Hello,

We supply programming courses to secondary schools, mostly through tenders that are renewed every year, and every craft that a teacher sends back counts against us at the next one. For the new course we need a mini quadcopter with propeller guards that pupils program themselves and fly in the classroom. We expect to take 20,000 a year.

It has to lie in a storage compartment 150 mm square and 35 mm deep, ready to fly, and weigh no more than 50 g. Our exercises are written for a 3.7 V supply, 7 W in hover and 0.13 hours of hover on a charge with nothing attached. Pupils will also tape up to 3 g under the belly. The charger will be built round your battery.

Commands come by Bluetooth Low Energy from a phone or computer, up to 20 m away. The craft must hold its height and place over a patterned floor by itself. Its lights must be seen from above and below. For a game of tag it sends infrared forward and is hit from behind.

Pupils are rough and teachers have no tools. A flat battery must come out by hand in seconds, and must not go in the wrong way. A worn motor must be changed by hand, without soldering, and must not fit where it would turn the wrong way. The guards should keep the blades off walls in light touches. If something blocks a blade, all rotors must lose power within 0.2 s. Expect falls from a 0.75 m desk, and room air from winter heating to a damp summer.

We understand that you have machining, sheet metal, printing, casting, plastics and rubber moulding and electronics assembly in house or close by, and the usual catalogue suppliers.

Regards,
Head of Products

## Design

**What 45 g in the air asks for**

I set myself a mass budget of 37 g, well under the limit of 50 g. With the 3 g payload I design for 45 g, because a count of the pieces comes to about 42 g. Each rotor must then carry 11.3 g in hover. I want total thrust of at least 1.5 times the weight, so that the craft can still correct its attitude while it climbs. For a fall I take 10 N on one rotor hub, about 23 times the loaded weight. That stops a 0.75 m fall over 33 mm, far more than foot and arm give, so the real force is higher.

**Four small rotors, driven directly**

Each rotor has a brushed coreless motor of 7 x 20 mm with its propeller pressed on the 1 mm shaft. The motor gives 0.77 mN m per ampere, less about 0.1 mN m of friction, and has 1 ohm of winding. The propeller is 49 mm across. At 10 g it needs 0.55 mN m at 16,400 rpm, and at 11.3 g about 0.62, against a rated 0.7. At the controller's limit of 3.2 V it takes 1.4 A and 1.0 mN m, turns at 22,500 rpm and lifts 18 g. Four give 72 g, or 1.6 times the loaded weight. The motor's own sintered bushes carry the shaft and take the propeller's pull.

The 150 mm compartment would allow a 58 mm propeller. For the same thrust it turns slower but needs about 0.65 mN m, so winding loss eats the gain: about 1.9 W a motor either way. With the payload it would need 0.73 mN m, over the rating. I stay at 49 mm.

The rotor axes lie 47.5 mm from the centre on the diagonals. The blade tips then pass about 1.5 mm outside the domed body in plan, so of the shells only the arms lie under the discs.

**A body that is split at the circuit board**

Two ABS shells part at a height of 18.6 mm, and each carries half of every arm. The 0.8 mm main board lies in the seam. Four screws from below clamp it between the shells' bosses, with 3.1 mm of thread in the upper ones. A separate canopy closes the top, so the upper shell can be moulded with an open crown.

The board sends a finger into each arm. It has a lamp on each face, 29.4 mm from the centre, and four slots on each side of the arm, above and below the seam, let the light out. The slots weaken the arm. At the innermost one, 10 N at the hub has a lever of 20.5 mm. That puts 29 N into the upper and lower spines, each 2.2 x 0.95 mm and 7 mm apart: about 14 MPa if both halves bend as one. The teeth in the seam have 0.1 mm of play, so the halves share the load only partly. ABS yields near 40 MPa, which even as one they reach at about 29 N on the hub. The fall's real force has to be worked out, and the slots shortened to suit, before the drop test.

**A motor that a pupil can change**

A motor soldered to the main board would fail the brief, and a plug on loose leads can be crossed. So each motor sits in its own nylon pod that pushes 5 mm over the arm's end. The pod's neck is a closed hoop that springs over a barb 0.3 mm high, which clicks into a window underneath. I estimate 14 to 28 N to pull it off, and 8.5 N at the loosest fit; this is still to be tested.

Two spring pins on the board's finger press on gold pads in the pod with 0.8 N each. Their 1.6 N is well below the catch's hold, and no joint load passes through a contact. A rib in the neck lies on one side for clockwise motors and on the other for anticlockwise ones, so a pod goes only on its own diagonal.

In the pod, four ribs grip the can. A silicone foot lies below it and a silicone ring round its top, under a cap with one screw. The foot is also the landing foot. It stands 5.2 mm below the pod's flat underside, which keeps the belly 4.3 mm off the floor. At 2.2 mm the belly would clear it by only 1.3 mm, and a taped load would lift the feet.

**The battery as a closed drawer**

Hover at 10 g a rotor takes 0.85 A at 2.2 V, or 1.9 W. Four motors and 0.3 W for the boards make 7.8 W, and about 8.3 W at 42 g, without the loss in the flywheel diodes. One 300 mAh pouch holds 1.11 Wh. A 500 mAh cell would add about 5 g. Thrust with payload would fall to 1.44 times the weight, and power would rise further above 7 W. I keep 300 mAh. At 25C the cell gives 7.5 A, against 5.6 A for four motors at full power.

A bare pouch on a lead would be quick to make, but pupils would bend and crush it. I weld it into a nylon case that slides in from the rear. Two spring pins per pole press on its nose. A tongue of the bay's floor, 16 mm long and 1.25 mm thick, hooks 0.7 mm up behind it. The hook sits 11.15 mm from the root, so letting the pack pass strains the tongue by 1.5 x 1.25 x 0.7 / 11.15² = 1.1 %, about the most that ABS stands repeatedly. Cycling has to be tested, and the tongue thinned if it cracks. Lips in the bay lie over the case's bevelled lid and block a pack that is turned round or over. Nylon swells in damp air, by up to 0.8 % or 0.24 mm over the pack's length, and the hook leaves 0.45 mm.

Without a main switch the pack would have to lie beside the craft in storage. So a transistor on the main board sits in the battery's line. The button closes it, and it opens after a long press or five idle minutes. For the open transistor and the cell's protection board I allow 10 µA together. That takes 7 mAh a month, or 2.4 % of the charge, so a pack that has lain for weeks is charged before a full exercise. A watchdog timer holds the switch closed, and opens it within 0.05 s if the firmware hangs.

**One guard round all four rotors**

One closed band runs round all four rotors and curves inward between them. Two guards, one a side, would be smaller to mould, but would leave 46 mm open at the nose and at the tail, where a chair leg or a finger gets at the blades. The band is 1 mm thick and 3.2 mm high, at least 6.5 mm from the blade tips. At 0.75 mm it would give way at an estimated 1 N. Stiffness grows with the cube of the thickness, so 1 mm takes about 2.4 N, for 0.4 g more. Two spokes a rotor meet the band where a flat wall touches it. Full rings round all rotors would need about 300 mm more band, or 1.2 g, on a craft that is already over its budget.

The pack slides out under the band, and fingers reach its fin from below. Tapered collars push up onto the pods and click over two beads each. In damp air the nylon grows by up to 0.5 mm between two collars, and the inward curves bend to take it.

**Moulding 20,000 a year**

Thin walls, snaps and light fits repeated at this volume call for injection moulding. ABS suits the body, which must keep its size round the board and the pack. Nylon suits the pods, guard, propellers and battery case, which flex or are thin. Both shells come from plain two-plate tools; in the lower one, windows through the bay's floor form the undersides of the lips. The canopy needs slides for its eyes, and each pod needs three. The rings and feet are pressed in silicone.

**Sensors, leads and bought parts**

An optical flow sensor and an infrared range sensor look down through the belly. Eight thin leads take them round the main board's nose to a keyed plug. Each motor's leads turn under the can on a radius of three diameters and rise inside the pod. No lead is exposed. Two infrared lamps flank the nose, and the receiver looks out at the tail. Motors, cell, spring pins, screws, plug and electronic parts are bought.

**Assembly and service**

Drives, boards, canopy with upper shell, and pack are built as groups. The sensor board goes into the lower shell, then the main board, and the sensor plug is pressed in from above. The upper shell closes over them and four screws go in. Then come the pods, the propellers, the guard from below, and the pack. To change a motor, the pupil pulls off the guard, one corner after another, then the pod.

**Check against the brief**

- Size: met, 133 x 133 x 33 mm in 150 x 150 x 35 mm. Ready to fly in storage: met. The pack stays in behind the open main switch, and the button starts the craft.
- Mass: met at about 42 g of 50 g, though 5 g over my budget.
- Payload of 3 g: by estimate the thrust is 1.6 times the loaded weight against my 1.5, so it has to be measured. The belly clears the floor by 4.3 mm, so a load up to 4 mm thick fits under it. A thicker one lifts the feet, and any load must stay off the sensor windows.
- 3.7 V supply: met, by one 3.7 V cell.
- 7 W in hover: missed, at about 8.3 W plus about 0.5 W in the flywheel diodes, if they drop 0.4 V. At roughly 0.25 W a gram, 7 W means about 7 g less, from walls that must survive falls. Going back to open guards, a thin band and short feet would save only 0.9 g, or 0.2 W. May the exercises use 8.8 W instead?
- 0.13 h of hover: missed. With the lights dim it uses 8.8 W x 0.13 h = 1.14 Wh, and the cell holds 1.11 Wh. Transistors in place of the flywheel diodes would bring it close to 1.08 Wh, or 97 % of the cell, and whether the cell gives that much at over 2 A has to be tested. If it doesn't, only a larger cell or less mass helps. Ten colour lamps at full add about 0.6 W, too much even with those transistors. The controller must keep them dim in hover; whether they are still seen has to be tested.
- Battery change by hand: one press on the tongue and a pull; how many seconds pupils need is to be timed. One way only: met, by the lips.
- Charger: provided for. It reaches the cell through the two pads in the pack's nose, 5.1 mm apart, and must stop at 4.2 V.
- Motor change without soldering, on the right diagonal only: provided. The pull-off forces of guard and pod by hand, and how hard a push the key resists, are to be tested. A propeller of the wrong hand does fit; only dots pair blades and pods, so spare pods must come with motor and propeller fitted.
- Lights from above and below, infrared fore and aft: provided. The range of the tag game is to be tested.
- Radio at 20 m, and holding height and place: to be tested.
- Power off within 0.2 s: to be tested. The controller is set for 0.1 s, but it acts through firmware. If that hangs, the main switch opens on a watchdog timer of its own within 0.05 s. As 0.1 s may have passed since the blade was blocked, that makes 0.15 s at most.
- Falls from 0.75 m: open. The force at the arm slots has to be worked out and the slots shortened to suit, then falls have to be tested.
- Damp air: the battery's clearances allow for it; the pods' grip is to be tested.
- Light touches on walls: to be tested. A flat wall meets the band first, at its spokes. Between them the band gives way at an estimated 2.4 N, and a harder knock reaches the blades. Whether 1 mm is thick enough has to be tested; more adds mass. A pupil's finger still reaches the blades over and under the band. The discs stay open above and below, so the instructions warn pupils to keep fingers, hair and eyes away. A warning doesn't close this: blade strikes have to be tested, and bars added across the discs if they injure.

The answer on the power, the hover time and the tests above hold up the release.

design.py (build123d, millimetres) builds the pieces and their assembly, and ends with product, the parts list, where each made piece names the folder of its shop programs. Its other words: bodies: what moves as one, the first standing still; joins: how the copies of a body hold; joints: a tree, each at 0 in the pose drawn; after: joints that move first; holds_by: the pair that keeps a setting, or hand, or load; stops: copies that meet at the end of a range; cables: drawn only; order: each copy with the way it comes from, and how far; show: about six seconds of the product at work; comes_out: pulls right out; limbs: a latch, tab or flap that bends as part of its piece; yearly: how many are made in a year; spec: the ratings, loads, sizes and flows of such a product; drives: what moves each axis; tools: tool points with their payload; balances: it walks, flies, swims or balances. Part 1 of 2:

FILE: design.py
"""Programmable mini quadcopter: four coreless motors on an X frame, one closed propeller guard, one lithium cell."""
import functools
import math

from build123d import *


# Frame. The nose points to -y, the craft's left side to +x.
REACH = 47.5  # centre to rotor axis
ROTOR = REACH / math.sqrt(2)  # the same, along x and y
ARMS = (-45, -135, 135, 45)  # front left, front right, rear right, rear left
STAND = 3  # pieces are drawn with z = 0 this far above the floor, and their places raise the whole craft by it
SEAM = 15.6  # height at which the shells part
WALL, CANOPY_WALL = 0.9, 1.1  # ABS
THIN = 0.7  # nylon pieces
PLAY = 0.1  # a side, between mouldings that are laid together
DRAFT_ANGLE = 1.5
DRAFT = math.tan(math.radians(DRAFT_ANGLE))

# Domes of the body: half width, front, widest y, rear, fullness of the plan (front, rear),
# height of the crown, width of the rounding (side, front, rear), fullness of the rounding, rise of the crown toward the rear
CHEEK = (16.3, -18.9, -8, 10, (3.4, 2.2), 23.6, (8, 10, 5), 2.6, 0.04)
HAUNCH = (15, -4.5, 7, 20.1, (3.6, 4), 24.6, (9, 9, 3), 3, 0.14)
JAW = (*CHEEK[:5], 9.2, (3.5, 2.5, 3.5), 3, 0)
RUMP = (*HAUNCH[:5], 10, (3, 3, 3), 3, 0)
CHIN = (12.4, -22.4, -9.5, -2, (2.1, 2), 7.6, (4, 4.5, 3), 3, 0)
BLEND = {CHEEK: 1.5, HAUNCH: 4, JAW: 1, RUMP: 1.5}  # fillets at the arms' roots

# Arms: half ellipses above and below the seam, with gill-shaped light slots and three teeth in the seam on each side
ARM_HALF, ARM_UP, ARM_DOWN, ARM_END = 3.35, 3.6, 4.4, 36.3
ARM_WALL = 0.95
SLOT_FIRST, SLOT_PITCH, SLOTS, SLOT_WIDE, SLOT_SPINE = 27.6, 2.1, 4, 1.2, 1.1
SLOT_TIP, SLOT_SWEEP = 0.5, 1.3  # a slot narrows to this width over this length, leaning toward the body
SLOT_UPPER, SLOT_LOWER = 16.3, 13.8  # heights at which the slots end on the arm's side
ARM_TAB_FIRST, ARM_TAB_PITCH, ARM_TABS, ARM_TAB_ROOT, ARM_TAB_TIP, ARM_TAB_DEEP = 26.8, 3, 3, 2.3, 0.9, 0.8

# The pod's neck is a closed hoop. It springs oval over three ribs on the arm's spigot, and a broad barb on the lowest clicks into its window
SPIGOT_END, SPIGOT, SPIGOT_CHAMFER = 41.4, THIN + 0.15, 0.3
SPIGOT_TIGHT, KEEL_RIB, FLANK_RIB = 0.045, 1.75, 0.9  # how far the ribs stand into the neck; their radii
FLANK_RIB_ANGLE = 20  # degrees from the upright
BARB_AT, BARB, BARB_HOLD, BARB_LEAD = 37.9, 0.3, 30, 20  # its foot, its catch, its two ramps in degrees
BARB_WINDOW, BARB_WINDOW_CORNER, BARB_WINDOW_CHAMFER = (2, 3.6), 0.6, 0.4  # along and across the arm; the chamfer is on its outer edge
ARM_KEY, ARM_KEY_DEEP = 0.8, 0.6  # a rib in the neck and a notch in the spigot: on the left for clockwise drives, on the right for the others

# Canopy. Flank, from the nose back: x, y, height at which it starts to lean in, how much it leans
FLANK = [(0, -22.5, 22.6, 0.9), (4.4, -21.7, 22.1, 0.9), (8.2, -19.5, 21.3, 0.9), (11.1, -16.1, 21.5, 0.9), (12.6, -11.7, 22.5, 0.9),
         (12.8, -6.5, 23.6, 0.85), (11.8, -1, 24.6, 0.7), (10, 4.6, 25.4, 0.5), (7.6, 10.6, 26, 0.3), (4.8, 17.6, 26.5, 0.15), (2.2, 25.3, 27, 0.1)]
# Roof: y, height of the ridge, crown of the two slopes
ROOF = [(-24, 21.3, 0.016), (-19, 24.7, 0.016), (-14, 26.8, 0.015), (-9, 27.9, 0.014), (-4, 28.3, 0.012), (1, 28.3, 0.009),
        (6, 28.1, 0.006), (11, 27.8, 0.004), (16, 27.6, 0.003), (21, 27.6, 0.003), (26, 27.7, 0.003)]
ROOF_PITCH, SHOULDER, TAIL_UNDER = 0.16, 1, 22.6
NOSE_TAB_WIDE, NOSE_TAB_END = 1.8, 11.6
LEDGE, HATCH_ROWS, HATCH_MOUTH = 1.6, 9, 8.2  # the upper shell is open under the canopy, inside a ledge
KEY, KEY_UNDER = [(9.8, -17), (10.5, -15.5), (11.5, -11.5)], 19.6  # under each eye the canopy's wall keys into that ledge
BRIDGE_Y, BRIDGE_WIDE, BRIDGE_TOP = 0, 3.8, 23.3  # bar across that opening
CANOPY_SCREWS = [(-3.5, BRIDGE_Y), (3.5, BRIDGE_Y)]
EYE_AT, EYE_DEEP = (6.5, -18.2, 22.3), 4.2
EYE = [(9, 1.3, 0.4), (-3.7, 1.1, 1.2), (-4.7, -0.2, 0.9), (-2.4, -2.2, 1.1)]  # corners and their radii, seen along the front arm
BROW = [(-3.1, -1.55), (2, -0.65), (6.2, -1.15)]  # a land in place of a knife edge over the eye: along it and in depth
LENS_RIM, LENS_THICK = 0.3, 1.2  # the lens's rim lies inside the canopy

# Thread-forming screws 1.4
SCREW, SCREW_HEAD, SCREW_HEAD_HIGH, PILOT, CLEAR, BOSS, POCKET = 1.4, 2.5, 1.1, 1.1, 1.6, 2.9, 3
LONG_SCREW, SHORT_SCREW = 5, 4
REAR_SCREW_AT = 19.5  # along the rear arms
SHELL_SCREWS = [(13.8, -7.5), (-13.8, -7.5), *[(side * REAR_SCREW_AT / math.sqrt(2), REAR_SCREW_AT / math.sqrt(2)) for side in (-1, 1)]]
SHELL_SEAT, SHELL_HOLE_TOPS, CANOPY_HOLE_TOP = 13.7, (20.8, 20.8, 19.7, 19.7), 26.9

# Battery: a 752025 pouch, shut in a welded case that slides into the bay from the rear. The room takes a cell of 20.5 x 27.5 x 7.8 whose middle has swollen to 8.2
CELL_THICK, CELL_WIDE, CELL_LONG, CELL_CIRCUIT, CIRCUIT_TOP = 7.5, 20, 25, 2, 3.5
TRAY_HALF, TRAY_FRONT, TRAY_REAR, TRAY_UNDER, TRAY_RIM, LID_TOP = 10.9, -11.9, 17.7, 5.1, 12.7, 14.5
PACK_WALL, PACK_DRAFT, PACK_NOSE, PACK_CORNER, LID_BEVEL = 0.6, 0.7, 3, 0.8, 1.5  # the round nose and the bevel lead it into the bay
RIM_HALF = TRAY_HALF + (TRAY_RIM - TRAY_UNDER) * math.tan(math.radians(PACK_DRAFT))
GRIP_END, GRIP_UNDER, GRIP_THICK, GRIP_RIB, GRIP_PITCH = 26, 6.4, 0.75, 1.3, 2.3  # ribbed fin to pull it by
BAY_PLAY, BAY_REAR, BAY_MOUTH = 0.2, 7, 0.5
BAY_HALF = TRAY_HALF + BAY_PLAY
LIP_PLAY, HOOK_PLAY = 0.3, 0.45  # over and behind the dry pack: its nylon case swells in room air
LIPS, LIP_TIP = [(-8.6, -5.6), (11.4, 16.6)], 9.9  # they lie over the lid's bevels, keep it off the board, and stop a pack that is turned round or over
LATCH_END, LATCH_ROOT, LATCH_TIP, LATCH_THICK = 23, 11, 8, 1.25  # a tongue of the bay's floor hooks behind the pack
HOOK, HOOK_LEAD, LATCH_SWING = 0.7, 15, 5  # its catch; its ramp and its swing in degrees

# The pack's two gold pads lie behind windows in its nose, and two spring pins press on each
POWER_Z, POWER_PITCH, POWER_LEGS_Y, POWER_LEG, POWER_BODY = 11.2, 2.54, -17.4, 0.6, 3.6
POWER_PINS = [(k - 1.5) * POWER_PITCH for k in range(4)]
POWER_PAD, POWER_PAD_HIGH = 4.3, 2.2
PACK_PLATE, PACK_PLATE_Z = (15.4, 4), TRAY_RIM - 2.05  # width and height of the board that carries them; height of its middle
PACK_LEAD, PACK_LEAD_ROOM, PACK_LEAD_X = 1.2, 1.4, 6.3

# Belly with the sensor board
BELLY_HALF, BELLY_FRONT, BELLY_REAR, BELLY_UNDER, BELLY_CORNER = 8.3, -15, 2.6, 1.3, 4.4
SENSOR_Z, FLOW_Y, RANGE_Y, LOOM_Y = 4, -6.6, -0.9, -12.8
SENSOR_PEGS, SENSOR_POSTS, PEG_HOLE = [(-4.9, -2), (4.9, -2)], [(-4.9, -8.2), (4.9, -8.2)], 1.2
LOOM, LOOM_PITCH, LOOM_LEAD = ("+3V0", "GND", "SDA", "SCL", "NCS", "MISO", "SCLK", "MOSI"), 1, 0.5

# Main board, set on two pegs and clamped between the shells' bosses, with a finger in each arm that has a lamp on each face
BOARD = 0.8
BOARD_Z = SEAM - BOARD
BOARD_FRONT, BOARD_REAR, BOARD_TAIL, BOARD_HALF, BOARD_WIDEST = -18.8, 18.2, 18.9, 13.1, 14.6
BOARD_PEGS = [(11.2, -7.1), (-10.6, 15.4)]
FINGER_HALF, FINGER_TAPER, FINGER_NECK, FINGER_TIP, LAMP_AT = 2.15, 33, 35.1, 1.3, 29.4
LOOM_SOCKET, LOOM_WIDE, LOOM_TOP = (0, -9.3), 10, SEAM + 6.3
EYE_LAMPS, TAIL_LAMP = [(-5, -14.6), (5, -14.6)], (-4.3, 17.7)
BAROMETER, BAROMETER_HIGH, PAD, PAD_THICK = (-10.4, -0.4), 1, 4, 2
RECEIVER, RECEIVER_WINDOW, RECEIVER_TOP = (0, 16.6), 10, 19.4
SWITCH, STEM_Z, STEM_WIDE, STEM_HIGH, STEM_END, STEM_TRAVEL = (11.2, 0.5), 17.4, 2.4, 1.6, 15.4, 0.25
DOME_X, DOME_Y, DOME_Z, DOME = 11, -14.7, 12.8, 3  # infrared lamps, T-1
DOME_LEGS_Y, DOME_PITCH = DOME_Y + 1.4, 2.54

# A spring pin on each face of a finger presses on a round pad of a small board in the pod, so no load of the joint reaches a contact
PIN, PIN_LONG, PLUNGER, PLUNGER_OUT = 1.5, 4, 0.9, 1  # the plunger as it sits, pressed in by 0.7 of its 1.2
PIN_Z, PIN_PITCH = SEAM - BOARD / 2, BOARD + PIN
POD_PLATE, POD_PAD, PLATE_KEY = (3.6, 5), 1.7, 0.9  # width and height; a cut corner lets a contact board seat one way round only
BULKHEAD = SPIGOT_END + PLAY - REACH
POD_PLATE_FACE = BULKHEAD + THIN
FINGER_END = REACH + POD_PLATE_FACE - PLUNGER_OUT

# Coreless motor 7 x 20 with a 1 mm shaft
MOTOR, MOTOR_LONG, SHAFT, SHAFT_OUT, MOTOR_TOP, MOTOR_CAP, MOTOR_EDGE = 7, 20, 1, 5, 23.4, 0.4, 0.7
MOTOR_UNDER = MOTOR_TOP - MOTOR_LONG
LEAD, LEAD_WAY, LEAD_RISE = 0.5, 2.4, 3.85  # the motor's leads, their channel in the pod, and the radius at which they rise
LEAD_BEND = 3 * LEAD
LEAD_TURN = (LEAD_BEND - LEAD_RISE, MOTOR_UNDER + MOTOR_CAP)  # centre of their half turn under the can

# Pod, about its motor's axis, with x outward along the arm
CUP, FLANGE, BORE, BORE_FOOT = 5.15, 6.1, 4.45, 4.2  # radii
CUP_DRAFT = 0.7  # degrees; the guard's collar has the same taper
WAIST, FLANGE_UNDER, FLANGE_TOP, CAP_TOP = 13.6, 14.9, 16.6, 24
LIP, LIP_HIGH = 5.15, 1  # register for the cap
EAR_AT, EAR, EAR_TOP = 7, 3.1, 19.4
EAR_UNDER = EAR_TOP - LONG_SCREW  # the screw's tip ends flush
FLUTES, FLUTE_TOP, TEETH = 14, 6.4, (62, 90, 118)
RIBS, RIB_TOP, RIB_TIGHT = 4, 12.8, 0.045  # they grip the can
BEAD_Z, BEAD, BEAD_LONG, BEAD_WIDE = 10.9, 0.2, 2.2, 2.2  # two beads on the cup catch in the guard's collar
FOOT, FOOT_TIP, FOOT_NECK, FOOT_FLANGE, POD_UNDER = 3.8, -STAND, 2.85, 5.4, 2.2  # the craft stands on the tips, so that a load taped to the belly clears the floor
FOOT_HOLE, FOOT_FLAT = FOOT - 0.2, 2.1  # the hole squeezes the rubber; a flat turns the foot's notch to the leads
RING, RING_BORE, RING_TOP, RING_SKIRT, RING_SEAT = 7.3, 4.8, 24.4, 8.3, 23.2
RING_SQUEEZE = 0.13  # a fifth of the skirt, between can and cap
CAP = [(FLANGE, FLANGE_TOP), (FLANGE - 0.05, 17.7), (5.35, 19), (4.9, CAP_TOP)]  # the cap's outer profile
CAP_RIB_Z, CAP_RIB_WIDE = 19.5, 5.2
NECK_END = ARM_END + PLAY - REACH
DOT, DOT_HIGH = 1, 0.2  # under the clockwise pods and blades, to pair them

# Guard
BAND_IN, BAND_OUT, BAND_UNDER, BAND_TOP, BAND_THICK = 31, 32.9, 24.3, 27.5, 1
WAIST_X = 65.4  # from the craft's centre to that of each inward curve: at both sides, nose and tail
SPOKES, SPOKE_ROOT, SPOKE_TIP = (0, 90), 1.05, 0.7  # degrees from +x, about the rear left rotor; thicknesses
SPOKE_UNDER = [(16, 10.3), (21.4, 11.9), (25.2, 16), (28.5, 20.8), (31.6, 24.5)]
SPOKE_OVER = [(15.5, WAIST), (21, 15.2), (24.8, 18.8), (28.3, 22.7), (32.3, 27)]
COLLAR, COLLAR_UNDER, COLLAR_TIGHT = 6.05, 8.7, 0.04
PIP, PIP_HIGH = 0.75, 0.7  # under the middle of the inward curve at each side

# Propeller, about its hub's lower face
PROP_Z, HUB, HUB_HIGH, DIMPLE, DIMPLE_DEEP = 24.7, 3.5, 5.1, 1, 0.25
HUB_BORE, HUB_FLATS = SHAFT + 0.1, SHAFT - 0.05  # three flats in the bore crush on the shaft and spare the hub
HUB_DEEP, HUB_MOUTH = MOTOR_TOP + SHAFT_OUT - PROP_Z, 0.5  # the shaft stops on the bore's floor
BLADE_Z, BLADE_CAMBER = 2.2, 0.3
BLADE_PLAN = [(1.2, 1.1), (4.5, 2.7), (8, 3.6), (13, 3.9), (18, 3.5), (22, 2.8), (24.5, 1.9)]  # radius, half chord
BLADE_TWIST = [(1, 33, 0.9), (7, 27, 0.7), (13, 22, 0.62), (19, 19, 0.6), (25, 17, 0.6)]  # radius, pitch angle, thickness
PROP_ANGLES = (90, 81, 122.5, 94)
CLOCKWISE = (True, False, True, False)

UP = (Align.CENTER, Align.CENTER, Align.MIN)
DOWN = (Align.CENTER, Align.CENTER, Align.MAX)


def along(angle, r, across=0.0, z=0.0):
    """A point on an arm: r from the centre, and across to its left."""
    return Vector(r, across, z).rotate(Axis.Z, angle)


def block(x0, x1, y0, y1, z0, z1):
    return Solid.make_box(x1 - x0, y1 - y0, z1 - z0, Plane((x0, y0, z0)))


def post(x, y, d, z0, z1, draft=1.0):
    """A round boss or hole, d across at z0, that narrows toward z1."""
    plane = Plane((x, y, z0), x_dir=(0.6, 0.8, 0), z_dir=(0, 0, z1 - z0))
    return Solid.make_cone(d / 2, d / 2 - abs(z1 - z0) * math.tan(math.radians(draft)), abs(z1 - z0), plane)


def turned(points, corners=()):
    """A profile of (radius, z) points turned about z; corners: (point's index, fillet radius)."""
    with BuildPart() as part:
        with BuildSketch(Plane.XZ) as profile:
            Polygon(*points, align=None)
            for k, radius in corners:
                fillet(profile.vertices().sort_by_distance((*points[k], 0))[0], radius)
        revolve(axis=Axis.Z)
    return part.part


# ---------------------------------------------------------------- the body's skin

def ring(z, half, front, waist, rear, full, tilt=0.0):
    """An outline of a dome, at height z where it is widest."""
    points = []
    for k in range(24):
        c, s = -math.sin(k * math.pi / 12), math.cos(k * math.pi / 12)
        n = full[s > 0]
        r = (abs(c) ** n + abs(s) ** n) ** (-1 / n)
        back = (rear - waist if s > 0 else waist - front) * r * s
        points.append((half * r * c, waist + back, z + tilt * back))
    return Wire([Edge.make_spline(points, periodic=True, parameters=list(range(25)))])


@functools.cache
def dome(sizes, inset=0.0):
    """A body that stands on the seam, or hangs from it; inset gives a face inside its wall."""
    half, front, waist, rear, plan, crown, rounding, n, tilt = sizes
    rings = []
    for k in range(11):
        c, s = math.cos(math.radians(8.4 * k)), math.sin(math.radians(8.4 * k))
        r = (c ** n + s ** n) ** (-1 / n)
        rise = (abs(crown - SEAM) - inset) * r * s
        side, fore, aft = (inset + (width - inset) * (1 - r * c) + DRAFT * rise for width in rounding)
        widest = waist + fore - (fore + aft) * (waist - front) / (rear - front)
        z = SEAM + math.copysign(rise, crown - SEAM) + tilt * r * s * (widest - waist)
        rings.append(ring(z, half - side, front + fore, widest, rear - aft, plan, tilt * r * s))
    return Solid.make_loft(rings)


def half_tube(start, end, way, inset=0.0):
    """The upper (way 1) or lower (way -1) half of an arm's section, solid, along x."""
    half, peak = way * (ARM_HALF - inset), SEAM + 2 * way * ((ARM_UP if way > 0 else ARM_DOWN) - inset)
    with BuildPart() as tube:
        with BuildSketch(Plane.YZ.offset(start)):
            with BuildLine():
                arc = Bezier((half, SEAM), (half, peak), (-half, peak), (-half, SEAM), weights=[3, 1, 1, 3])  # half an ellipse
                Line(arc @ 1, arc @ 0)
            make_face()
        extrude(amount=end - start)
    return tube.part.solid()


def tube(start, end, inset=0.0):
    return half_tube(start, end, 1, inset).fuse(half_tube(start, end, -1, inset))


def spigot_ribs(way):
    """Two on the upper half, near its crown; one with the barb under the lower half."""
    def rib(radius, touch, out, barb=()):
        end = SPIGOT_END - SPIGOT_CHAMFER
        stations = [(ARM_END - 0.5, 0), *barb, (end - 0.7, 0), (end, -0.3)]  # along the arm, and how far it stands out there
        centre = touch + out * (SPIGOT_TIGHT - radius)
        return Solid.make_loft([Wire.make_circle(radius, Plane(centre + (r, 0, 0) + out * rise, x_dir=-out, z_dir=(1, 0, 0))) for r, rise in stations], ruled=True)

    if way > 0:
        half, high = ARM_HALF - THIN, ARM_UP - THIN
        outs = [Vector(0, 0, 1).rotate(Axis.X, side * FLANK_RIB_ANGLE) for side in (1, -1)]
        return [rib(FLANK_RIB, Vector(0, half ** 2 * out.Y, high ** 2 * out.Z) / math.hypot(half * out.Y, high * out.Z) + (0, 0, SEAM), out) for out in outs]
    rise = BARB - SPIGOT_TIGHT
    crest = BARB_AT + rise / math.tan(math.radians(BARB_HOLD))
    barb = [(BARB_AT, 0), (crest, rise), (crest + 0.4, rise), (crest + 0.4 + rise / math.tan(math.radians(BARB_LEAD)), 0)]
    return [rib(KEEL_RIB, Vector(0, 0, SEAM - ARM_DOWN + THIN), Vector(0, 0, -1), barb) & block(0, REACH, -ARM_HALF, ARM_HALF, 0, SEAM - ARM_KEY)]


def with_arms(sizes, angles, inset):
    """A dome with two half arms that are blended into it and end in spigots."""
    way = 1 if sizes[5] > SEAM else -1
    wall = inset * ARM_WALL / WALL
    arm, spigot = half_tube(9, ARM_END - inset, way, wall), half_tube(ARM_END - 2, SPIGOT_END + inset, way, SPIGOT + wall)
    if not inset:
        spigot = spigot.chamfer(SPIGOT_CHAMFER, None, [spigot.edges().group_by(Axis.X)[-1].sort_by(SortBy.LENGTH)[-1]]).fuse(*spigot_ribs(way))
    body = dome(sizes, inset).fuse(*(arm.rotate(Axis.Z, a) for a in angles)).solid()
    roots = [body.edges().sort_by(lambda e: (e @ 0.5 - along(a, 19, z=SEAM + 3.5 * way)).length)[0] for a in angles]
    return body.fillet(BLEND[sizes] + inset, roots).fuse(*(spigot.rotate(Axis.Z, a) for a in angles))


def trough(half, front, rear, under, top, corner, edge, draft=1.0):
    """A box that widens upward, with round corners and a round lower edge."""
    with BuildPart() as box:
        with BuildSketch(Plane.XY.offset(under)):
            with Locations((0, (front + rear) / 2)):
                RectangleRounded(2 * half, rear - front, corner)
        extrude(amount=top - under, taper=-draft)
        if edge:
            fillet(box.faces().sort_by(Axis.Z)[0].edges(), edge)
    return box.part.solid()


def bay(inset):
    """The battery's bay; its inner faces run out to the rear."""
    out = WALL - inset
    box = trough(BAY_HALF + out, TRAY_FRONT - out, GRIP_END + 12, TRAY_UNDER - out, SEAM if inset else 12, PACK_NOSE + BAY_PLAY + out, 0.6 + out, PACK_DRAFT)
    return box if inset == WALL else box & block(-20, 20, -20, BAY_REAR - inset, 0, SEAM)


@functools.cache
def upper_skin(inset=0.0):
    return with_arms(CHEEK, ARMS[:2], inset).fuse(with_arms(HAUNCH, ARMS[2:], inset))


@functools.cache
def lower_skin(inset=0.0):
    belly = trough(BELLY_HALF - inset, BELLY_FRONT + inset, BELLY_REAR - inset, BELLY_UNDER + inset, 11, BELLY_CORNER - inset, 1.5 - inset)
    return with_arms(JAW, ARMS[:2], inset).fuse(with_arms(RUMP, ARMS[2:], inset)).fuse(dome(CHIN, inset)).fuse(bay(inset)).fuse(belly)


def flank(z, inset, count=len(FLANK)):
    """The canopy's drop-shaped outline at height z."""
    rows = [(-x, *rest) for x, *rest in FLANK[count - 1:0:-1]] + FLANK[:count]
    points = []
    for i, (x, y, knee, lean) in enumerate(rows):
        before, after = rows[max(i - 1, 0)], rows[min(i + 1, len(rows) - 1)]
        inward = Vector(before[1] - after[1], after[0] - before[0]).normalized()
        bend = math.hypot(z - knee, 1.2)
        step = DRAFT * (z - SEAM) + lean * (bend + z - knee) / 2 + inset * math.hypot(1, lean * (1 + (z - knee) / bend) / 2)
        end = (inset + DRAFT * (z - SEAM)) * (i in (0, len(rows) - 1))
        points.append(Vector(x, y - end, z) + inward * step)
    return Wire([Edge.make_spline(points, parameters=list(range(len(rows)))), Edge.make_line(points[-1], points[0])])


@functools.cache
def canopy_skin(inset=0.0):
    """The flank under a roof of two slopes that meet in a ridge."""
    gables = []
    for i, (y, ridge, crown) in enumerate(ROOF):
        before, after = ROOF[max(i - 1, 0)], ROOF[min(i + 1, len(ROOF) - 1)]
        fall = (after[1] - before[1]) / (after[0] - before[0])
        height = lambda x: ridge - ROOF_PITCH * x - crown * x * x - inset * math.hypot(1, fall, ROOF_PITCH + 2 * crown * x)
        slopes = [[Vector(side * x, y, height(x)) for x in (0, 7, 14)] for side in (-1, 1)]
        walls = Wire.make_polygon([slopes[0][2], (-14, y, 10), (14, y, 10), slopes[1][2]], close=False)
        gables.append(Wire([*(Edge.make_spline(s, parameters=[0, 1, 2]) for s in slopes), *walls.edges()]))
    skin = (Solid.make_loft([flank(SEAM + 1.5 * k, inset) for k in range(10)]) & Solid.make_loft(gables)).solid()
    shoulders = [e for e in skin.edges() if e.length > 30 and abs((e @ 0.5).X) > 5]
    return skin if inset else skin.fillet(SHOULDER, shoulders)


def keyway(play=0.0):
    with BuildPart() as way:
        with BuildSketch(Plane.XY.offset(KEY_UNDER if play else SEAM + 1)):
            Polygon(*KEY, *[(-x, y) for x, y in KEY[::-1]], align=None)
            if play:
                offset(amount=-play)
        extrude(amount=12)
    return way.part


@functools.cache
def canopy_seat():
    """What the canopy's rim stands on: the upper shell's domes, and air under the tail."""
    seat = dome(CHEEK).fuse(dome(HAUNCH)).fuse(block(-8, 8, 14, 30, SEAM, TAIL_UNDER))
    return seat.cut(keyway(PLAY) - dome(CHEEK, THIN), *canopy_bosses())


def hatch():
    """The upper shell's opening under the canopy; it runs out at the nose."""
    opening = Solid.extrude(Face(flank(SEAM, LEDGE, HATCH_ROWS)).moved(Location((0, 0, -1))), (0, 0, 15))
    return opening.fuse(keyway(), block(-HATCH_MOUTH, HATCH_MOUTH, -24, -12, SEAM - 1, SEAM + 14))


def slots(z0, z1):
    """The light slots of all four arms: pointed toward the spine, round where they end on the side at z0, open toward z1."""
    half = SLOT_WIDE / 2
    with BuildPart() as slot:
        with BuildSketch(Plane.XY.offset(z0)):
            with BuildLine():
                tip = ThreePointArc((-half, SLOT_SPINE + SLOT_TIP / 2), (SLOT_TIP / 2 - half, SLOT_SPINE), (0.95 * SLOT_TIP - half, SLOT_SPINE + SLOT_TIP / 4))
                sweep = TangentArc((half, SLOT_SPINE + SLOT_SWEEP), tip @ 1, tangent=(0, -1))
                Polyline(sweep @ 0, (half, ARM_HALF + 1), (-half, ARM_HALF + 1), tip @ 0)
            make_face()
        extrude(amount=z1 - z0)
        fillet(slot.edges().filter_by(Axis.Y).filter_by_position(Axis.Z, z0, z0), 0.2)
        mirror(about=Plane.XZ)
    return [one.moved(Location((SLOT_FIRST + k * SLOT_PITCH, 0, 0))).rotate(Axis.Z, a) for a in ARMS for k in range(SLOTS) for one in slot.solids()]


def arm_tabs(play=0.0):
    """The teeth under each upper half arm; with play, the notches for them."""
    with BuildPart() as tabs:
        for y in (WALL / 2 - ARM_HALF, ARM_HALF - WALL / 2):
            with BuildSketch(Plane.XZ.offset(y)):
                with Locations(*[(ARM_TAB_FIRST + k * ARM_TAB_PITCH, SEAM) for k in range(ARM_TABS)]):
                    Polygon((-ARM_TAB_ROOT / 2 - play, 0), (-ARM_TAB_TIP / 2 - play, -ARM_TAB_DEEP - play),
                            (ARM_TAB_TIP / 2 + play, -ARM_TAB_DEEP - play), (ARM_TAB_ROOT / 2 + play, 0), align=None)
            extrude(amount=WALL if play else WALL / 2 - 0.02, both=True)
    return [tab.rotate(Axis.Z, a) for a in ARMS for tab in tabs.solids()]


def notch(plane, wide, deep, corner, long):
    """A U-shaped way through a wall: from the plane's origin, deep along its y and long along its z."""
    with BuildPart() as way:
        with BuildSketch(plane) as outline:
            Rectangle(wide, deep, align=(Align.CENTER, Align.MIN))
            fillet(outline.vertices().group_by(Axis.Y)[-1], corner)
        extrude(amount=long)
    return way.part


def upper_notches():
    """For the button's stem, and for the tail lamp and the infrared receiver."""
    return [notch(Plane((12.5, SWITCH[1], SEAM), (0, 1, 0), (1, 0, 0)), STEM_WIDE + 0.4, STEM_Z + STEM_HIGH / 2 + 0.2 - SEAM, 0.8, 4),
            notch(Plane((0, 17.5, SEAM), (-1, 0, 0), (0, 1, 0)), RECEIVER_WINDOW, RECEIVER_TOP - SEAM, 1, 3.5)]


def nose_tab_way(play=0.0):
    return notch(Plane((0, -20.9, SEAM), (-1, 0, 0), (0, -1, 0)), NOSE_TAB_WIDE + 2 * play, SEAM - NOSE_TAB_END + play, 0.5, 3)


def lower_notches():
    """For the canopy's nose tab, the two infrared lamps, the arms' teeth and the pods' keys."""
    wide = DOME + 2 * PLAY
    lamps = [notch(Plane((x, DOME_Y - 0.5, SEAM), (-1, 0, 0), (0, -1, 0)), wide, SEAM - DOME_Z + wide / 2, wide / 2 - 0.05, 4.2) for x in (-DOME_X, DOME_X)]
    keys = [block(ARM_END, REACH, *sorted((0, ARM_HALF if clockwise else -ARM_HALF)), SEAM - ARM_KEY - 2 * PLAY, SEAM).rotate(Axis.Z, a) for a, clockwise in zip(ARMS, CLOCKWISE)]
    return [nose_tab_way(0.15), *lamps, *arm_tabs(PLAY), *keys]


def dome_tabs():
    """They close the lower shell's notches above the infrared lamps."""
    half, front, waist, rear, plan = CHEEK[:5]
    outer, inner = (Solid.extrude(Face(ring(SEAM, half - t, front + t, waist, rear - t, plan)), (0, 0, -3)) for t in (0.03, WALL - 0.03))
    return [(outer - inner) & block(x - DOME / 2, x + DOME / 2, front, DOME_Y - 1, DOME_Z + DOME / 2 + PLAY, SEAM) for x in (-DOME_X, DOME_X)]


def eye_plane(side=1):
    return Plane((side * EYE_AT[0], *EYE_AT[1:]), x_dir=(1, side, 0), z_dir=(side, -1, 0))


def eye(z0, z1, side=1, grow=0.0):
    """An eye's outline as a prism along its own z."""
    with BuildPart() as prism:
        with BuildSketch(Plane.XY.offset(z0)) as outline:
            Polygon(*[(side * u, v) for u, v, _ in EYE[::side]], align=None)
            for u, v, radius in EYE:
                fillet(outline.vertices().sort_by_distance((side * u, v, 0))[0], radius)
            if grow:
                offset(amount=grow)
        extrude(amount=z1 - z0)
    return prism.part.solid()


def brow(side):
    """The step over an eye, in place."""
    with BuildPart() as step:
        with BuildSketch(Plane.XZ.offset(0.15 - EYE[1][1])):
            with BuildLine():
                arc = ThreePointArc(*[(side * u, depth) for u, depth in BROW])
                Polyline(arc @ 1, (side * BROW[2][0], 2), (side * BROW[0][0], 2), arc @ 0)
            make_face()
        extrude(amount=-1.5)
    return step.part.moved(eye_plane(side).location)


def canopy_bosses():
    return [post(x, y, BOSS + 0.15, 28, BRIDGE_TOP) for x, y in CANOPY_SCREWS]


def canopy_pilots():
    return [post(x, y, PILOT, BRIDGE_TOP, CANOPY_HOLE_TOP, 0.3) for x, y in CANOPY_SCREWS]


@functools.cache
def nose_tab():
    wall = Solid.extrude(Face(flank(SEAM, 0.03)), (0, 0, -5)) - Solid.extrude(Face(flank(SEAM, CANOPY_WALL - 0.03)), (0, 0, -5))
    return (wall & nose_tab_way()).solid()


# ---------------------------------------------------------------- moulded pieces of the body

def make_upper_shell():
    bridge = block(-15, 15, BRIDGE_Y - BRIDGE_WIDE / 2, BRIDGE_Y + BRIDGE_WIDE / 2, BRIDGE_TOP - WALL, BRIDGE_TOP)
    bosses = [post(x, y, BOSS + 0.25, 25, SEAM - 1) for x, y in SHELL_SCREWS]
    ties = [block(min(x, 1.3 * x), max(x, 1.3 * x), y - 0.5, y + 0.5, SEAM - 1, 24) for x, y in SHELL_SCREWS[:2]]
    with BuildPart() as shell:
        add(upper_skin())
        add(upper_skin(WALL).cut(bridge, *bosses, *ties), mode=Mode.SUBTRACT)
        add(hatch() - bridge, mode=Mode.SUBTRACT)
        add([post(x, y, PILOT, SEAM, top, 0.3) for (x, y), top in zip(SHELL_SCREWS, SHELL_HOLE_TOPS)], mode=Mode.SUBTRACT)
        with Locations(*[(x, y, BRIDGE_TOP) for x, y in CANOPY_SCREWS]):
            Hole(CLEAR / 2, 2)
        add(slots(SLOT_UPPER, 21) + upper_notches(), mode=Mode.SUBTRACT)
        add(arm_tabs() + dome_tabs())
    return shell.part


def sensor_windows():
    return [post(0, FLOW_Y, 4.6, 0, 3), block(-2.8, 2.8, RANGE_Y - 1.5, RANGE_Y + 1.5, 0, 3)]


def screw_pockets():
    return [post(x, y, POCKET + 0.1, 8, SHELL_SEAT, 0.5) for x, y in SHELL_SCREWS]


def lip_windows():
    """Under each lip, down through the bay's floor, so that the mould needs no slide."""
    wall = RIM_HALF + BAY_PLAY
    under = lambda x: LID_TOP - LID_BEVEL + RIM_HALF - x + LIP_PLAY
    ways = []
    for y0, y1 in LIPS:
        with BuildPart() as way:
            with BuildSketch(Plane.XZ.offset(-y1)):
                Polygon((LIP_TIP - 0.6, 0), (wall + 0.15, 0), (wall + 0.03, under(wall)), (LIP_TIP, under(LIP_TIP)), (LIP_TIP - 0.3, under(LIP_TIP)), align=None)
            extrude(amount=y1 - y0)
            mirror(about=Plane.YZ)
        ways += way.solids()
    return ways


def bay_mouth():
    """The lead-in at the rear edge of the bay's floor and walls."""
    with BuildPart() as mouth:
        for y, out in ((BAY_REAR - 1.5, -0.05), (BAY_REAR + 0.05, BAY_MOUTH)):
            with BuildSketch(Plane.XZ.offset(-y)):
                with Locations((0, TRAY_UNDER - out)):
                    RectangleRounded(2 * (BAY_HALF + out), SEAM - TRAY_UNDER, 0.7 + out, align=(Align.CENTER, Align.MIN))
        loft(ruled=True)
    return mouth.part - block(-LATCH_ROOT / 2, LATCH_ROOT / 2, 0, LATCH_END, 0, TRAY_UNDER)


def latch():
    """Its hook stands square behind the pack; pressed down at its end, it lets go."""
    face = TRAY_REAR + HOOK_PLAY
    with BuildPart() as tongue:
        with BuildSketch(Plane.XY.offset(TRAY_UNDER)) as plan:
            side = [(LATCH_ROOT / 2, BELLY_REAR - WALL / 2), (LATCH_ROOT / 2, BAY_REAR), (LATCH_TIP / 2, LATCH_END)]
            Polygon(*side, *[(-x, y) for x, y in side[::-1]], align=None)
            fillet(plan.vertices().group_by(Axis.Y)[-1], 1.5)
        extrude(amount=-LATCH_THICK)
        with BuildSketch(Plane((0, face, TRAY_UNDER), x_dir=(0, 1, 0), z_dir=(1, 0, 0))):
            Polygon((0, 0), (0.5 + HOOK / math.tan(math.radians(HOOK_LEAD)), 0), (0.5, HOOK), (0, HOOK), align=None)
        extrude(amount=LATCH_TIP / 2 - 1, both=True)
    return tongue.part


def make_lower_shell():
    bosses = [post(x, y, POCKET + 2 * WALL + 0.1, 8, BOARD_Z) for x, y in SHELL_SCREWS]
    bosses += [block(min(x, 1.3 * x), max(x, 1.3 * x), y - 1.9, y + 1.9, 8, BOARD_Z) for x, y in SHELL_SCREWS[:2]]
    bosses += [block(REAR_SCREW_AT - 1.3, REAR_SCREW_AT + 1.3, -3.5, 3.5, 8, BOARD_Z).rotate(Axis.Z, a) for a in ARMS[2:]]
    lips = [block(*sorted((side * LIP_TIP, side * (BAY_HALF + 1.5))), y0, y1, 8, BOARD_Z) for y0, y1 in LIPS for side in (1, -1)]
    with BuildPart() as shell:
        add(lower_skin())
        add(lower_skin(WALL).cut(*[boss - bay(WALL) for boss in bosses]).cut(*lips), mode=Mode.SUBTRACT)
        add(lip_windows() + [bay_mouth()], mode=Mode.SUBTRACT)
        add(screw_pockets(), mode=Mode.SUBTRACT)
        with Locations(*[(x, y, BOARD_Z) for x, y in SHELL_SCREWS]):
            Hole(CLEAR / 2, 2)
        add([post(x, y, 2.2, BELLY_UNDER + WALL / 2, SENSOR_Z) for x, y in SENSOR_PEGS + SENSOR_POSTS])
        with Locations(*[(x, y, SENSOR_Z) for x, y in SENSOR_PEGS], *[(x, y, BOARD_Z) for x, y in BOARD_PEGS]):
            add(turned([(0, 0), (PEG_HOLE / 2 - PLAY, 0), (PEG_HOLE / 2 - PLAY, BOARD - 0.3), (PEG_HOLE / 2 - 0.3, BOARD), (0, BOARD)]))
        add(latch())
        add(slots(SLOT_LOWER, 9) + lower_notches() + sensor_windows(), mode=Mode.SUBTRACT)
    return shell.part


def make_canopy():
    with BuildPart() as canopy:
        add(canopy_skin())
        add(canopy_skin(CANOPY_WALL).cut(*canopy_bosses()), mode=Mode.SUBTRACT)
        add(canopy_seat(), mode=Mode.SUBTRACT)
        add(canopy_pilots(), mode=Mode.SUBTRACT)
        add(nose_tab())
        add([eye(-EYE_DEEP, 3, side).moved(eye_plane(side).location) for side in (1, -1)], mode=Mode.SUBTRACT)
        add([brow(side) for side in (1, -1)], mode=Mode.SUBTRACT)
    return canopy.part


def behind_eye(inset, back=0.0):
    """A face of the canopy in the left eye's own frame, set back square to it."""
    return canopy_skin(inset).moved(Location((0, -0.6 * back, -0.8 * back)) * eye_plane().location.inverse())


def make_left_lens():
    with BuildPart() as lens:
        add(eye(-EYE_DEEP, 3, grow=-PLAY) & behind_eye(0))
        add(eye(-EYE_DEEP, 3, grow=LENS_RIM) & behind_eye(CANOPY_WALL, 0.02))
        add(behind_eye(CANOPY_WALL, LENS_THICK), mode=Mode.SUBTRACT)
    return lens.part


def make_right_lens():
    left = make_left_lens()
    with BuildPart() as lens:
        mirror(left, Plane.YZ)
    return lens.part


# ---------------------------------------------------------------- the battery's case, drawn in place

def plate_outline(size):
    half, high = size[0] / 2, size[1] / 2
    return [(-half, -high), (half - PLATE_KEY, -high), (half, PLATE_KEY - high), (half, high), (-half, high)]


def plate_slot(size, plane):
    """A contact board drops into it from above and stands on its keyed floor."""
    with BuildPart() as slot:
        with BuildSketch(plane):
            Polygon(*[(u, v if v < 0 else v + 3) for u, v in plate_outline(size)], align=None)
            offset(amount=PLAY / 2, kind=Kind.INTERSECTION)
        extrude(amount=BOARD + PLAY)
    return slot.part


def pack_plan(z, inset=0.0, rear=TRAY_REAR):
    """The case's outline at height z."""
    inset -= (z - TRAY_UNDER) * math.tan(math.radians(PACK_DRAFT))
    with BuildSketch(Plane.XY.offset(z)) as plan:
        with Locations((0, (TRAY_FRONT + rear) / 2)):
            Rectangle(2 * (TRAY_HALF - inset), rear - TRAY_FRONT - 2 * inset)
        fillet(plan.vertices().group_by(Axis.Y)[-1], PACK_CORNER - inset)
        fillet(plan.vertices().group_by(Axis.Y)[0], PACK_NOSE - inset)
    return plan.sketch


PACK_PLATE_AT = Plane((0, TRAY_FRONT + PACK_WALL + BOARD, PACK_PLATE_Z), x_dir=(1, 0, 0), z_dir=(0, -1, 0))
FLOOR = TRAY_UNDER + PACK_WALL


def tray_room():
    """For the cell, the contact board between its two brackets, and the windows in front of its pads."""
    half, back = PACK_PLATE[0] / 2, PACK_PLATE_AT.origin.Y
    with BuildPart() as room:
        extrude(pack_plan(FLOOR, PACK_WALL), amount=TRAY_RIM - FLOOR, taper=-PACK_DRAFT)
        add([block(*sorted((side * (half - 1.3), side * TRAY_HALF)), TRAY_FRONT, back, FLOOR, TRAY_RIM) for side in (1, -1)], mode=Mode.SUBTRACT)
        add(plate_slot(PACK_PLATE, PACK_PLATE_AT))
        deep = TRAY_RIM - POWER_Z + POWER_PAD_HIGH / 2
        add([notch(Plane((side * POWER_PITCH, back - 0.4, TRAY_RIM), (-1, 0, 0), (0, -1, 0)), POWER_PAD, deep, 0.4, 2) for side in (1, -1)])
    return room.part


def make_battery_tray():
    back = TRAY_REAR - PACK_WALL + PLAY
    with BuildPart() as tray:
        extrude(pack_plan(TRAY_UNDER), amount=TRAY_RIM - TRAY_UNDER, taper=-PACK_DRAFT)
        fillet(tray.faces().sort_by(Axis.Z)[0].edges(), PACK_CORNER - PLAY)
        add(block(-LATCH_TIP / 2, LATCH_TIP / 2, back - 0.5, TRAY_REAR, TRAY_UNDER, FLOOR + 0.3))  # a square heel for the hook
        with BuildSketch(Plane.XY.offset(GRIP_UNDER)):
            with Locations((0, back + 0.2)):
                Rectangle(GRIP_THICK, GRIP_END - back - 1, align=(Align.CENTER, Align.MIN))
            with Locations(*[(0, GRIP_END - GRIP_RIB / 2 - k * GRIP_PITCH) for k in range(3)]):
                Circle(GRIP_RIB / 2)
        extrude(amount=TRAY_RIM - GRIP_UNDER, taper=-PACK_DRAFT)
        add(tray_room(), mode=Mode.SUBTRACT)
        add(block(PACK_WALL - RIM_HALF, RIM_HALF - PACK_WALL, back, back + PACK_WALL - 0.02, TRAY_RIM, LID_TOP))  # the rear wall's square corners don't pass the lips
    return tray.part


def lid_roof(inset):
    """The lid's outside, or with inset its inside: bevelled along the nose and both sides."""
    foot = TRAY_RIM if inset else LID_TOP - LID_BEVEL
    with BuildPart() as roof:
        plan = pack_plan(TRAY_RIM, inset, TRAY_REAR + 4)
        extrude(plan.moved(Location((0, 0, foot - TRAY_RIM))), amount=LID_TOP - inset - foot, taper=45)
        if not inset:
            extrude(plan, amount=foot - TRAY_RIM)
    return roof.part


def make_battery_lid():
    """Its partition keeps the leads and their joints off the pouch; two ribs on that lead in behind the contact board and back it up."""
    back, under = PACK_PLATE_AT.origin.Y + PLAY / 2, FLOOR + CIRCUIT_TOP + 0.5
    with BuildPart() as lid:
        add(lid_roof(0))
        add(lid_roof(PACK_WALL), mode=Mode.SUBTRACT)
        add(block(-20, 20, TRAY_REAR - PACK_WALL + PLAY / 2, GRIP_END, 0, SEAM), mode=Mode.SUBTRACT)
        with BuildSketch(Plane.XY.offset(LID_TOP)):
            with Locations((0, back + PACK_LEAD_ROOM + PACK_WALL / 2)):
                Rectangle(2 * (TRAY_HALF - PACK_WALL), PACK_WALL + 0.1)
            with Locations(*[(side * (PACK_PLATE[0] - PACK_WALL) / 2, back) for side in (1, -1)]):
                Rectangle(PACK_WALL + 0.1, PACK_LEAD_ROOM + 0.3, align=(Align.CENTER, Align.MIN))
        ribs = extrude(amount=under - LID_TOP, taper=0.5, mode=Mode.PRIVATE)
        add(ribs & lid_roof(PACK_WALL / 2).fuse(block(-20, 20, -20, 0, 0, TRAY_RIM)))
        chamfer(lid.edges().group_by(Axis.Z)[0].group_by(Axis.Y)[0], 0.5)
    return lid.part


# ---------------------------------------------------------------- pods

def cup_radius(z):
    return CUP - (FLANGE_UNDER - z) * math.tan(math.radians(CUP_DRAFT))


POD_PLATE_AT = Plane((POD_PLATE_FACE + BOARD, 0, PIN_Z), x_dir=(0, -1, 0), z_dir=(-1, 0, 0))


def lead_turn(grow=0.0):
    """The room in which the leads turn round under the can."""
    with BuildPart() as turn:
        with Locations((LEAD_TURN[0], 0, LEAD_TURN[1])):
            Cylinder(LEAD_BEND + LEAD / 2 + PLAY + grow, LEAD_WAY + 2 * grow, rotation=(90, 0, 0))
        fillet(turn.edges().filter_by(GeomType.CIRCLE), 0.3 + grow)
    return turn.part


def foot_flat(play=0.0):
    return block(FOOT_FLAT + play, MOTOR, -MOTOR, MOTOR, 0, MOTOR_UNDER + MOTOR_CAP * (not play))


def pod_bore():
    """The room for the motor and the foot; two rails lead the wires down to their turn, and back up the contact board in its slot."""
    top, back = FLANGE_TOP + LIP_HIGH, POD_PLATE_AT.origin.X
    with BuildPart() as room:
        add(turned([(0, 0), (FOOT_HOLE / 2, 0), (FOOT_HOLE / 2, FOOT_NECK), (FOOT_FLANGE / 2 + 0.1, MOTOR_UNDER - 0.2), (FOOT_FLANGE / 2 + 0.1, MOTOR_UNDER),
                    (MOTOR / 2 + 0.1, MOTOR_UNDER), (BORE_FOOT, MOTOR_UNDER + 0.7), (BORE, top), (BORE + 0.05, 20), (0, 20)]))
        add(foot_flat(PLAY), mode=Mode.SUBTRACT)
        with BuildSketch(Plane.XY.offset(MOTOR_UNDER)):
            with Locations(*[(-MOTOR / 2 - 1.05, side * (LEAD_WAY / 2 + 1)) for side in (1, -1)]):
                Rectangle(2, 2)
        extrude(amount=top - MOTOR_UNDER, taper=0.5, mode=Mode.SUBTRACT)
        add(lead_turn())
        add(plate_slot(POD_PLATE, POD_PLATE_AT))
        add(block(back, -3, -LEAD_WAY / 2 + 0.05, LEAD_WAY / 2 - 0.05, PIN_Z - POD_PLATE[1] / 2 - PLAY / 2, top))
        add(block(POD_PLATE_FACE - PLAY, -3, -ARM_HALF, ARM_HALF, top, 21))
    return room.part


def neck_room(start, side):
    """For the arm's spigot, with the key on that side, and for the two plungers."""
    inner, high = ARM_HALF - THIN - ARM_KEY_DEEP, (PIN_PITCH + PLUNGER) / 2 + 0.5
    with BuildPart() as room:
        add(tube(start, BULKHEAD, THIN))
        add(block(NECK_END + 0.3, 0, *sorted((side * inner, side * ARM_HALF)), SEAM - PLAY - ARM_KEY, SEAM - PLAY), mode=Mode.SUBTRACT)
        add(block(BULKHEAD, POD_PLATE_FACE - PLAY, -PLUNGER, PLUNGER, PIN_Z - high + 0.1, PIN_Z + high))
    return room.part


def beads():
    foot = cup_radius(BEAD_Z) - 0.05
    with BuildPart() as pair:
        with BuildSketch(Plane.XZ):
            with BuildLine():
                arc = SagittaArc((foot, BEAD_Z + BEAD_LONG / 2), (foot, BEAD_Z - BEAD_LONG / 2), BEAD + 0.05)
                Line(arc @ 1, arc @ 0)
            make_face()
        revolve(axis=Axis.Z)
        Box(BEAD_WIDE, 2 * FLANGE, CAP_TOP, align=UP, mode=Mode.INTERSECT)
    return pair.solids()


def pod(side):
    """side: where the key lies in the neck; 1, with a dot under the cup, for a clockwise motor."""
    with BuildPart() as body:
        add(turned([(0, POD_UNDER), (FOOT / 2 + 0.3, POD_UNDER), (cup_radius(POD_UNDER + 1), POD_UNDER + 1), (CUP, FLANGE_UNDER), (FLANGE, FLANGE_UNDER), (FLANGE, FLANGE_TOP),
                    (LIP, FLANGE_TOP), (LIP - 0.1, FLANGE_TOP + LIP_HIGH), (0, FLANGE_TOP + LIP_HIGH)], [(2, 0.9)]))
        with PolarLocations(CUP + 0.3, FLUTES, 180 / FLUTES):
            with Locations((0, 0, FLUTE_TOP)):
                Box(1.2, 1.1, 5, rotation=(0, 1.5, 0), align=DOWN, mode=Mode.SUBTRACT)
        add(tube(NECK_END, -3))
        add([block(CUP - 0.3, FLANGE - 0.25, -0.75, 0.75, WAIST, FLANGE_UNDER).rotate(Axis.Z, way * a) for a in TEETH for way in (1, -1)])
        add(beads())
        with BuildSketch(Plane.XY.offset(EAR_UNDER)):
            with Locations((EAR_AT - 1, 0)):
                SlotCenterToCenter(2, EAR)
        extrude(amount=FLANGE_TOP - EAR_UNDER)
        add(lead_turn(0.6))  # keel under the leads' turn
        if side > 0:
            add(post(FOOT / 2 + 1.3, 0, DOT + 0.2, POD_UNDER + 0.7, POD_UNDER + 0.2 - DOT_HIGH, 10))
        add(pod_bore(), mode=Mode.SUBTRACT)
        add(neck_room(NECK_END, side), mode=Mode.SUBTRACT)
        mouth = [e for e in body.edges().group_by(Axis.X)[0] if abs((e @ 0).Y) < ARM_HALF - THIN / 2]
        chamfer(mouth, 0.2)
        with BuildSketch():
            with Locations((BARB_AT - REACH + BARB_WINDOW[0] / 2, 0)):
                RectangleRounded(*BARB_WINDOW, BARB_WINDOW_CORNER)
        extrude(amount=SEAM - ARM_DOWN / 2, mode=Mode.SUBTRACT)
        underside = body.faces().sort_by_distance((NECK_END + THIN, 0, SEAM - ARM_DOWN))[0]
        chamfer(underside.inner_wires()[0].edges(), BARB_WINDOW_CHAMFER)
        grip = MOTOR / 2 - RIB_TIGHT
        for z, face, wide in ((MOTOR_UNDER - 0.1, grip, THIN + 0.25), (RIB_TOP, grip, THIN), (RIB_TOP + 1.5, BORE, THIN - 0.05)):
            with BuildSketch(Plane.XY.offset(z)):
                with Locations((face, 0)):
                    Rectangle(BORE + 0.2 - face, wide, align=(Align.MIN, Align.CENTER))
        rib = loft(ruled=True, mode=Mode.PRIVATE)
        with PolarLocations(0, RIBS, 45):
            add(rib)
        with Locations((EAR_AT, 0, FLANGE_TOP)):
            Hole(CLEAR / 2, FLANGE_TOP - EAR_UNDER)
    return body.part


def make_clockwise_pod():
    return pod(1)


def make_anticlockwise_pod():
    return pod(-1)


def cap_rooms():
    """For the pod's lip, the motor with its ring, the pod's neck, and the screw."""
    grip = RING_SKIRT / 2 - RING_SQUEEZE
    return [turned([(0, FLANGE_TOP), (LIP + 1.5 * PLAY, FLANGE_TOP), (LIP + PLAY / 2, FLANGE_TOP + LIP_HIGH + PLAY), (4.65, 18.8), (grip + 0.02, RING_SEAT - 1.2), (grip, RING_SEAT + 0.05),
                    (RING / 2, RING_SEAT + 0.25), (RING / 2, CAP_TOP), (0, CAP_TOP)]),
            half_tube(-8, -3, 1, -PLAY), post(EAR_AT, 0, PILOT, FLANGE_TOP, EAR_TOP, 0.3)]

def make_pod_cap():
    with BuildPart() as cap:
        add(turned([(0, FLANGE_TOP), *CAP, (0, CAP_TOP)], [(2, 1.2), (3, 2), (4, 0.7)]))
        with Locations((0, 0, CAP_RIB_Z)):  # grip ribs
            ribs = Torus(5.2, 0.38, mode=Mode.PRIVATE)
        add((ribs & block(-CAP_RIB_WIDE / 2, CAP_RIB_WIDE / 2, -FLANGE, FLANGE, FLANGE_TOP, CAP_TOP)).solids())
        add(half_tube(-FLANGE - 0.2, -3, 1, -0.6 - PLAY) & block(-8, 0, -5, 5, FLANGE_TOP, CAP_TOP))  # arch over the neck
        with BuildSketch(Plane.XY.offset(FLANGE_TOP)):
            with Locations((EAR_AT - 1.5, 0)):
                SlotCenterToCenter(3, EAR)
        extrude(amount=EAR_TOP - FLANGE_TOP, taper=1)
        for room in cap_rooms():
            add(room, mode=Mode.SUBTRACT)
        plate_top = PIN_Z + POD_PLATE[1] / 2
        add(block(POD_PLATE_FACE + PLAY, POD_PLATE_FACE + BOARD - PLAY, -1.4, 1.4, plate_top + PLAY, SEAM + ARM_UP + 0.3))  # keeps the contact board down
    return cap.part


def make_motor_ring():
    """A rubber boot between the motor's top and the cap; its origin lies on the motor's front face."""
    seat, top = RING_SEAT - MOTOR_TOP, RING_TOP - MOTOR_TOP
    with BuildPart() as boot:
        add(turned([(RING_BORE / 2, 0), (MOTOR / 2, 0), (MOTOR / 2, -1.8), (RING_SKIRT / 2, -1.8), (RING_SKIRT / 2, seat), (RING / 2, seat + 0.25),
                    (RING / 2, top), (RING_BORE / 2, top)], [(1, MOTOR_EDGE), (6, 0.5), (7, 0.5)]))
    return boot.part


def make_foot():
    top = MOTOR_UNDER + MOTOR_CAP
    with BuildPart() as foot:
        add(turned([(0, FOOT_TIP), (FOOT / 2 - 0.5, FOOT_TIP), (FOOT / 2, POD_UNDER), (FOOT / 2, FOOT_NECK), (FOOT_FLANGE / 2, MOTOR_UNDER - 0.24), (FOOT_FLANGE / 2, top), (0, top)], [(1, 0.9)]))
        add([lead_turn(), foot_flat()], mode=Mode.SUBTRACT)
    return foot.part


# ---------------------------------------------------------------- guard and propellers

def waist_angle():
    """Where the band leaves a rotor's arc for the inward curve, in degrees from +x."""
    return math.degrees(math.atan2(ROTOR, WAIST_X - ROTOR))


def band_section(centre, way):
    """The band's leaning section about an arc's centre; way -1 on the inward curve."""
    at = lambda r, z: (r if way > 0 else math.hypot(ROTOR, WAIST_X - ROTOR) - r, z)
    middle = ((BAND_IN + BAND_OUT) / 2 + 0.15, (BAND_UNDER + BAND_TOP) / 2)
    with BuildSketch(centre) as section:
        with BuildLine():
            Polyline(at(BAND_IN, BAND_UNDER + 0.3), at(BAND_IN, BAND_UNDER), at(BAND_IN + BAND_THICK, BAND_UNDER))
            ThreePointArc(at(BAND_IN + BAND_THICK, BAND_UNDER), at(middle[0] + BAND_THICK / 2, middle[1] - 0.15), at(BAND_OUT, BAND_TOP - 0.3))
            Polyline(at(BAND_OUT, BAND_TOP - 0.3), at(BAND_OUT, BAND_TOP), at(BAND_OUT - BAND_THICK, BAND_TOP))
            ThreePointArc(at(BAND_OUT - BAND_THICK, BAND_TOP), at(middle[0] - BAND_THICK / 2, middle[1] + 0.15), at(BAND_IN, BAND_UNDER + 0.3))
        make_face()
    return section.sketch


def upright(x, y, angle):
    """The upright plane through a point, with its x at that angle and its y up."""
    return Plane((x, y, 0), x_dir=along(angle, 1), z_dir=along(angle - 90, 1))


def spoke():
    """From the collar out along x and up to the band; it thins toward the top."""
    with BuildPart() as part:
        with BuildSketch(Plane.XZ):
            with BuildLine():
                Polyline(SPOKE_UNDER[0], (CUP, SPOKE_UNDER[0][1]), (CUP, WAIST), SPOKE_OVER[0])
                Spline(*SPOKE_UNDER, tangents=((1, 0), (0.62, 0.78)))
                Spline(*SPOKE_OVER, tangents=((1, 0), (0.66, 0.75)))
                Line(SPOKE_UNDER[-1], SPOKE_OVER[-1])
            make_face()
        extrude(amount=SPOKE_ROOT, both=True)
        with BuildSketch(Plane.YZ):
            Polygon((-SPOKE_ROOT / 2, COLLAR_UNDER), (SPOKE_ROOT / 2, COLLAR_UNDER), (SPOKE_TIP / 2, BAND_TOP), (-SPOKE_TIP / 2, BAND_TOP), align=None)
        extrude(amount=BAND_OUT, mode=Mode.INTERSECT)
    return part.part


def bead_room():
    """Two pockets in a rear collar, open below, for the pod's beads."""
    reach, top = cup_radius(BEAD_Z) + BEAD + PLAY, BEAD_Z + BEAD_LONG / 2
    room = turned([(0, COLLAR_UNDER), (reach, COLLAR_UNDER), (reach, top - 0.2), (reach - 0.4, top), (0, top)]) & block(-1.5, 1.5, -COLLAR, COLLAR, 0, WAIST)
    return room.moved(Location((ROTOR, ROTOR, 0), (0, 0, ARMS[3])))


def make_guard():
    """One closed band on four collars, drawn from its quarter at the rear left."""
    start = waist_angle()
    with BuildPart() as guard:
        revolve(band_section(upright(ROTOR, ROTOR, -start), 1), Axis((ROTOR, ROTOR, 0), (0, 0, 1)), 90 + 2 * start)
        add([spoke().moved(Location((ROTOR, ROTOR, 0), (0, 0, angle))) for angle in SPOKES])
        with BuildSketch(Plane((ROTOR, ROTOR, COLLAR_UNDER), x_dir=along(ARMS[3], 1))):
            Circle(COLLAR)
            with Locations((EAR_AT - 1, 0)):
                SlotCenterToCenter(2, EAR)
            with Locations((EAR_AT, 0)):
                Circle(CLEAR / 2, mode=Mode.SUBTRACT)
        extrude(amount=WAIST - COLLAR_UNDER)
        add(turned([(0, COLLAR_UNDER), *[(cup_radius(z) - COLLAR_TIGHT, z) for z in (COLLAR_UNDER, WAIST - 0.4)], (CUP + 0.15, WAIST), (0, WAIST)])
            .moved(Location((ROTOR, ROTOR, 0))), mode=Mode.SUBTRACT)
        add(bead_room(), mode=Mode.SUBTRACT)
        add(half_tube(ARM_END, REACH, -1, -PLAY).rotate(Axis.Z, ARMS[3]), mode=Mode.SUBTRACT)  # saddle under the pod's neck
        add(block(REACH, REACH + EAR_AT + EAR, -EAR / 2 - PLAY, EAR / 2 + PLAY, EAR_UNDER - SCREW_HEAD_HIGH - 2 * PLAY, WAIST)
            .rotate(Axis.Z, ARMS[3]), mode=Mode.SUBTRACT)  # step under the pod screw's head
        mirror(about=Plane.XZ)
        revolve(band_section(upright(WAIST_X, 0, 180 - start), -1), Axis((WAIST_X, 0, 0), (0, 0, 1)), 2 * start)
        add(post(WAIST_X - math.hypot(ROTOR, WAIST_X - ROTOR) + BAND_IN + BAND_THICK / 2, 0, PIP - 0.03, BAND_UNDER + 0.1, BAND_UNDER - PIP_HIGH, 6))
        mirror(about=Plane.YZ)
        for y, way in ((WAIST_X, 270), (-WAIST_X, 90)):  # across the tail and the nose
            revolve(band_section(upright(0, y, way - start), -1), Axis((0, y, 0), (0, 0, 1)), 2 * start)
    return guard.part
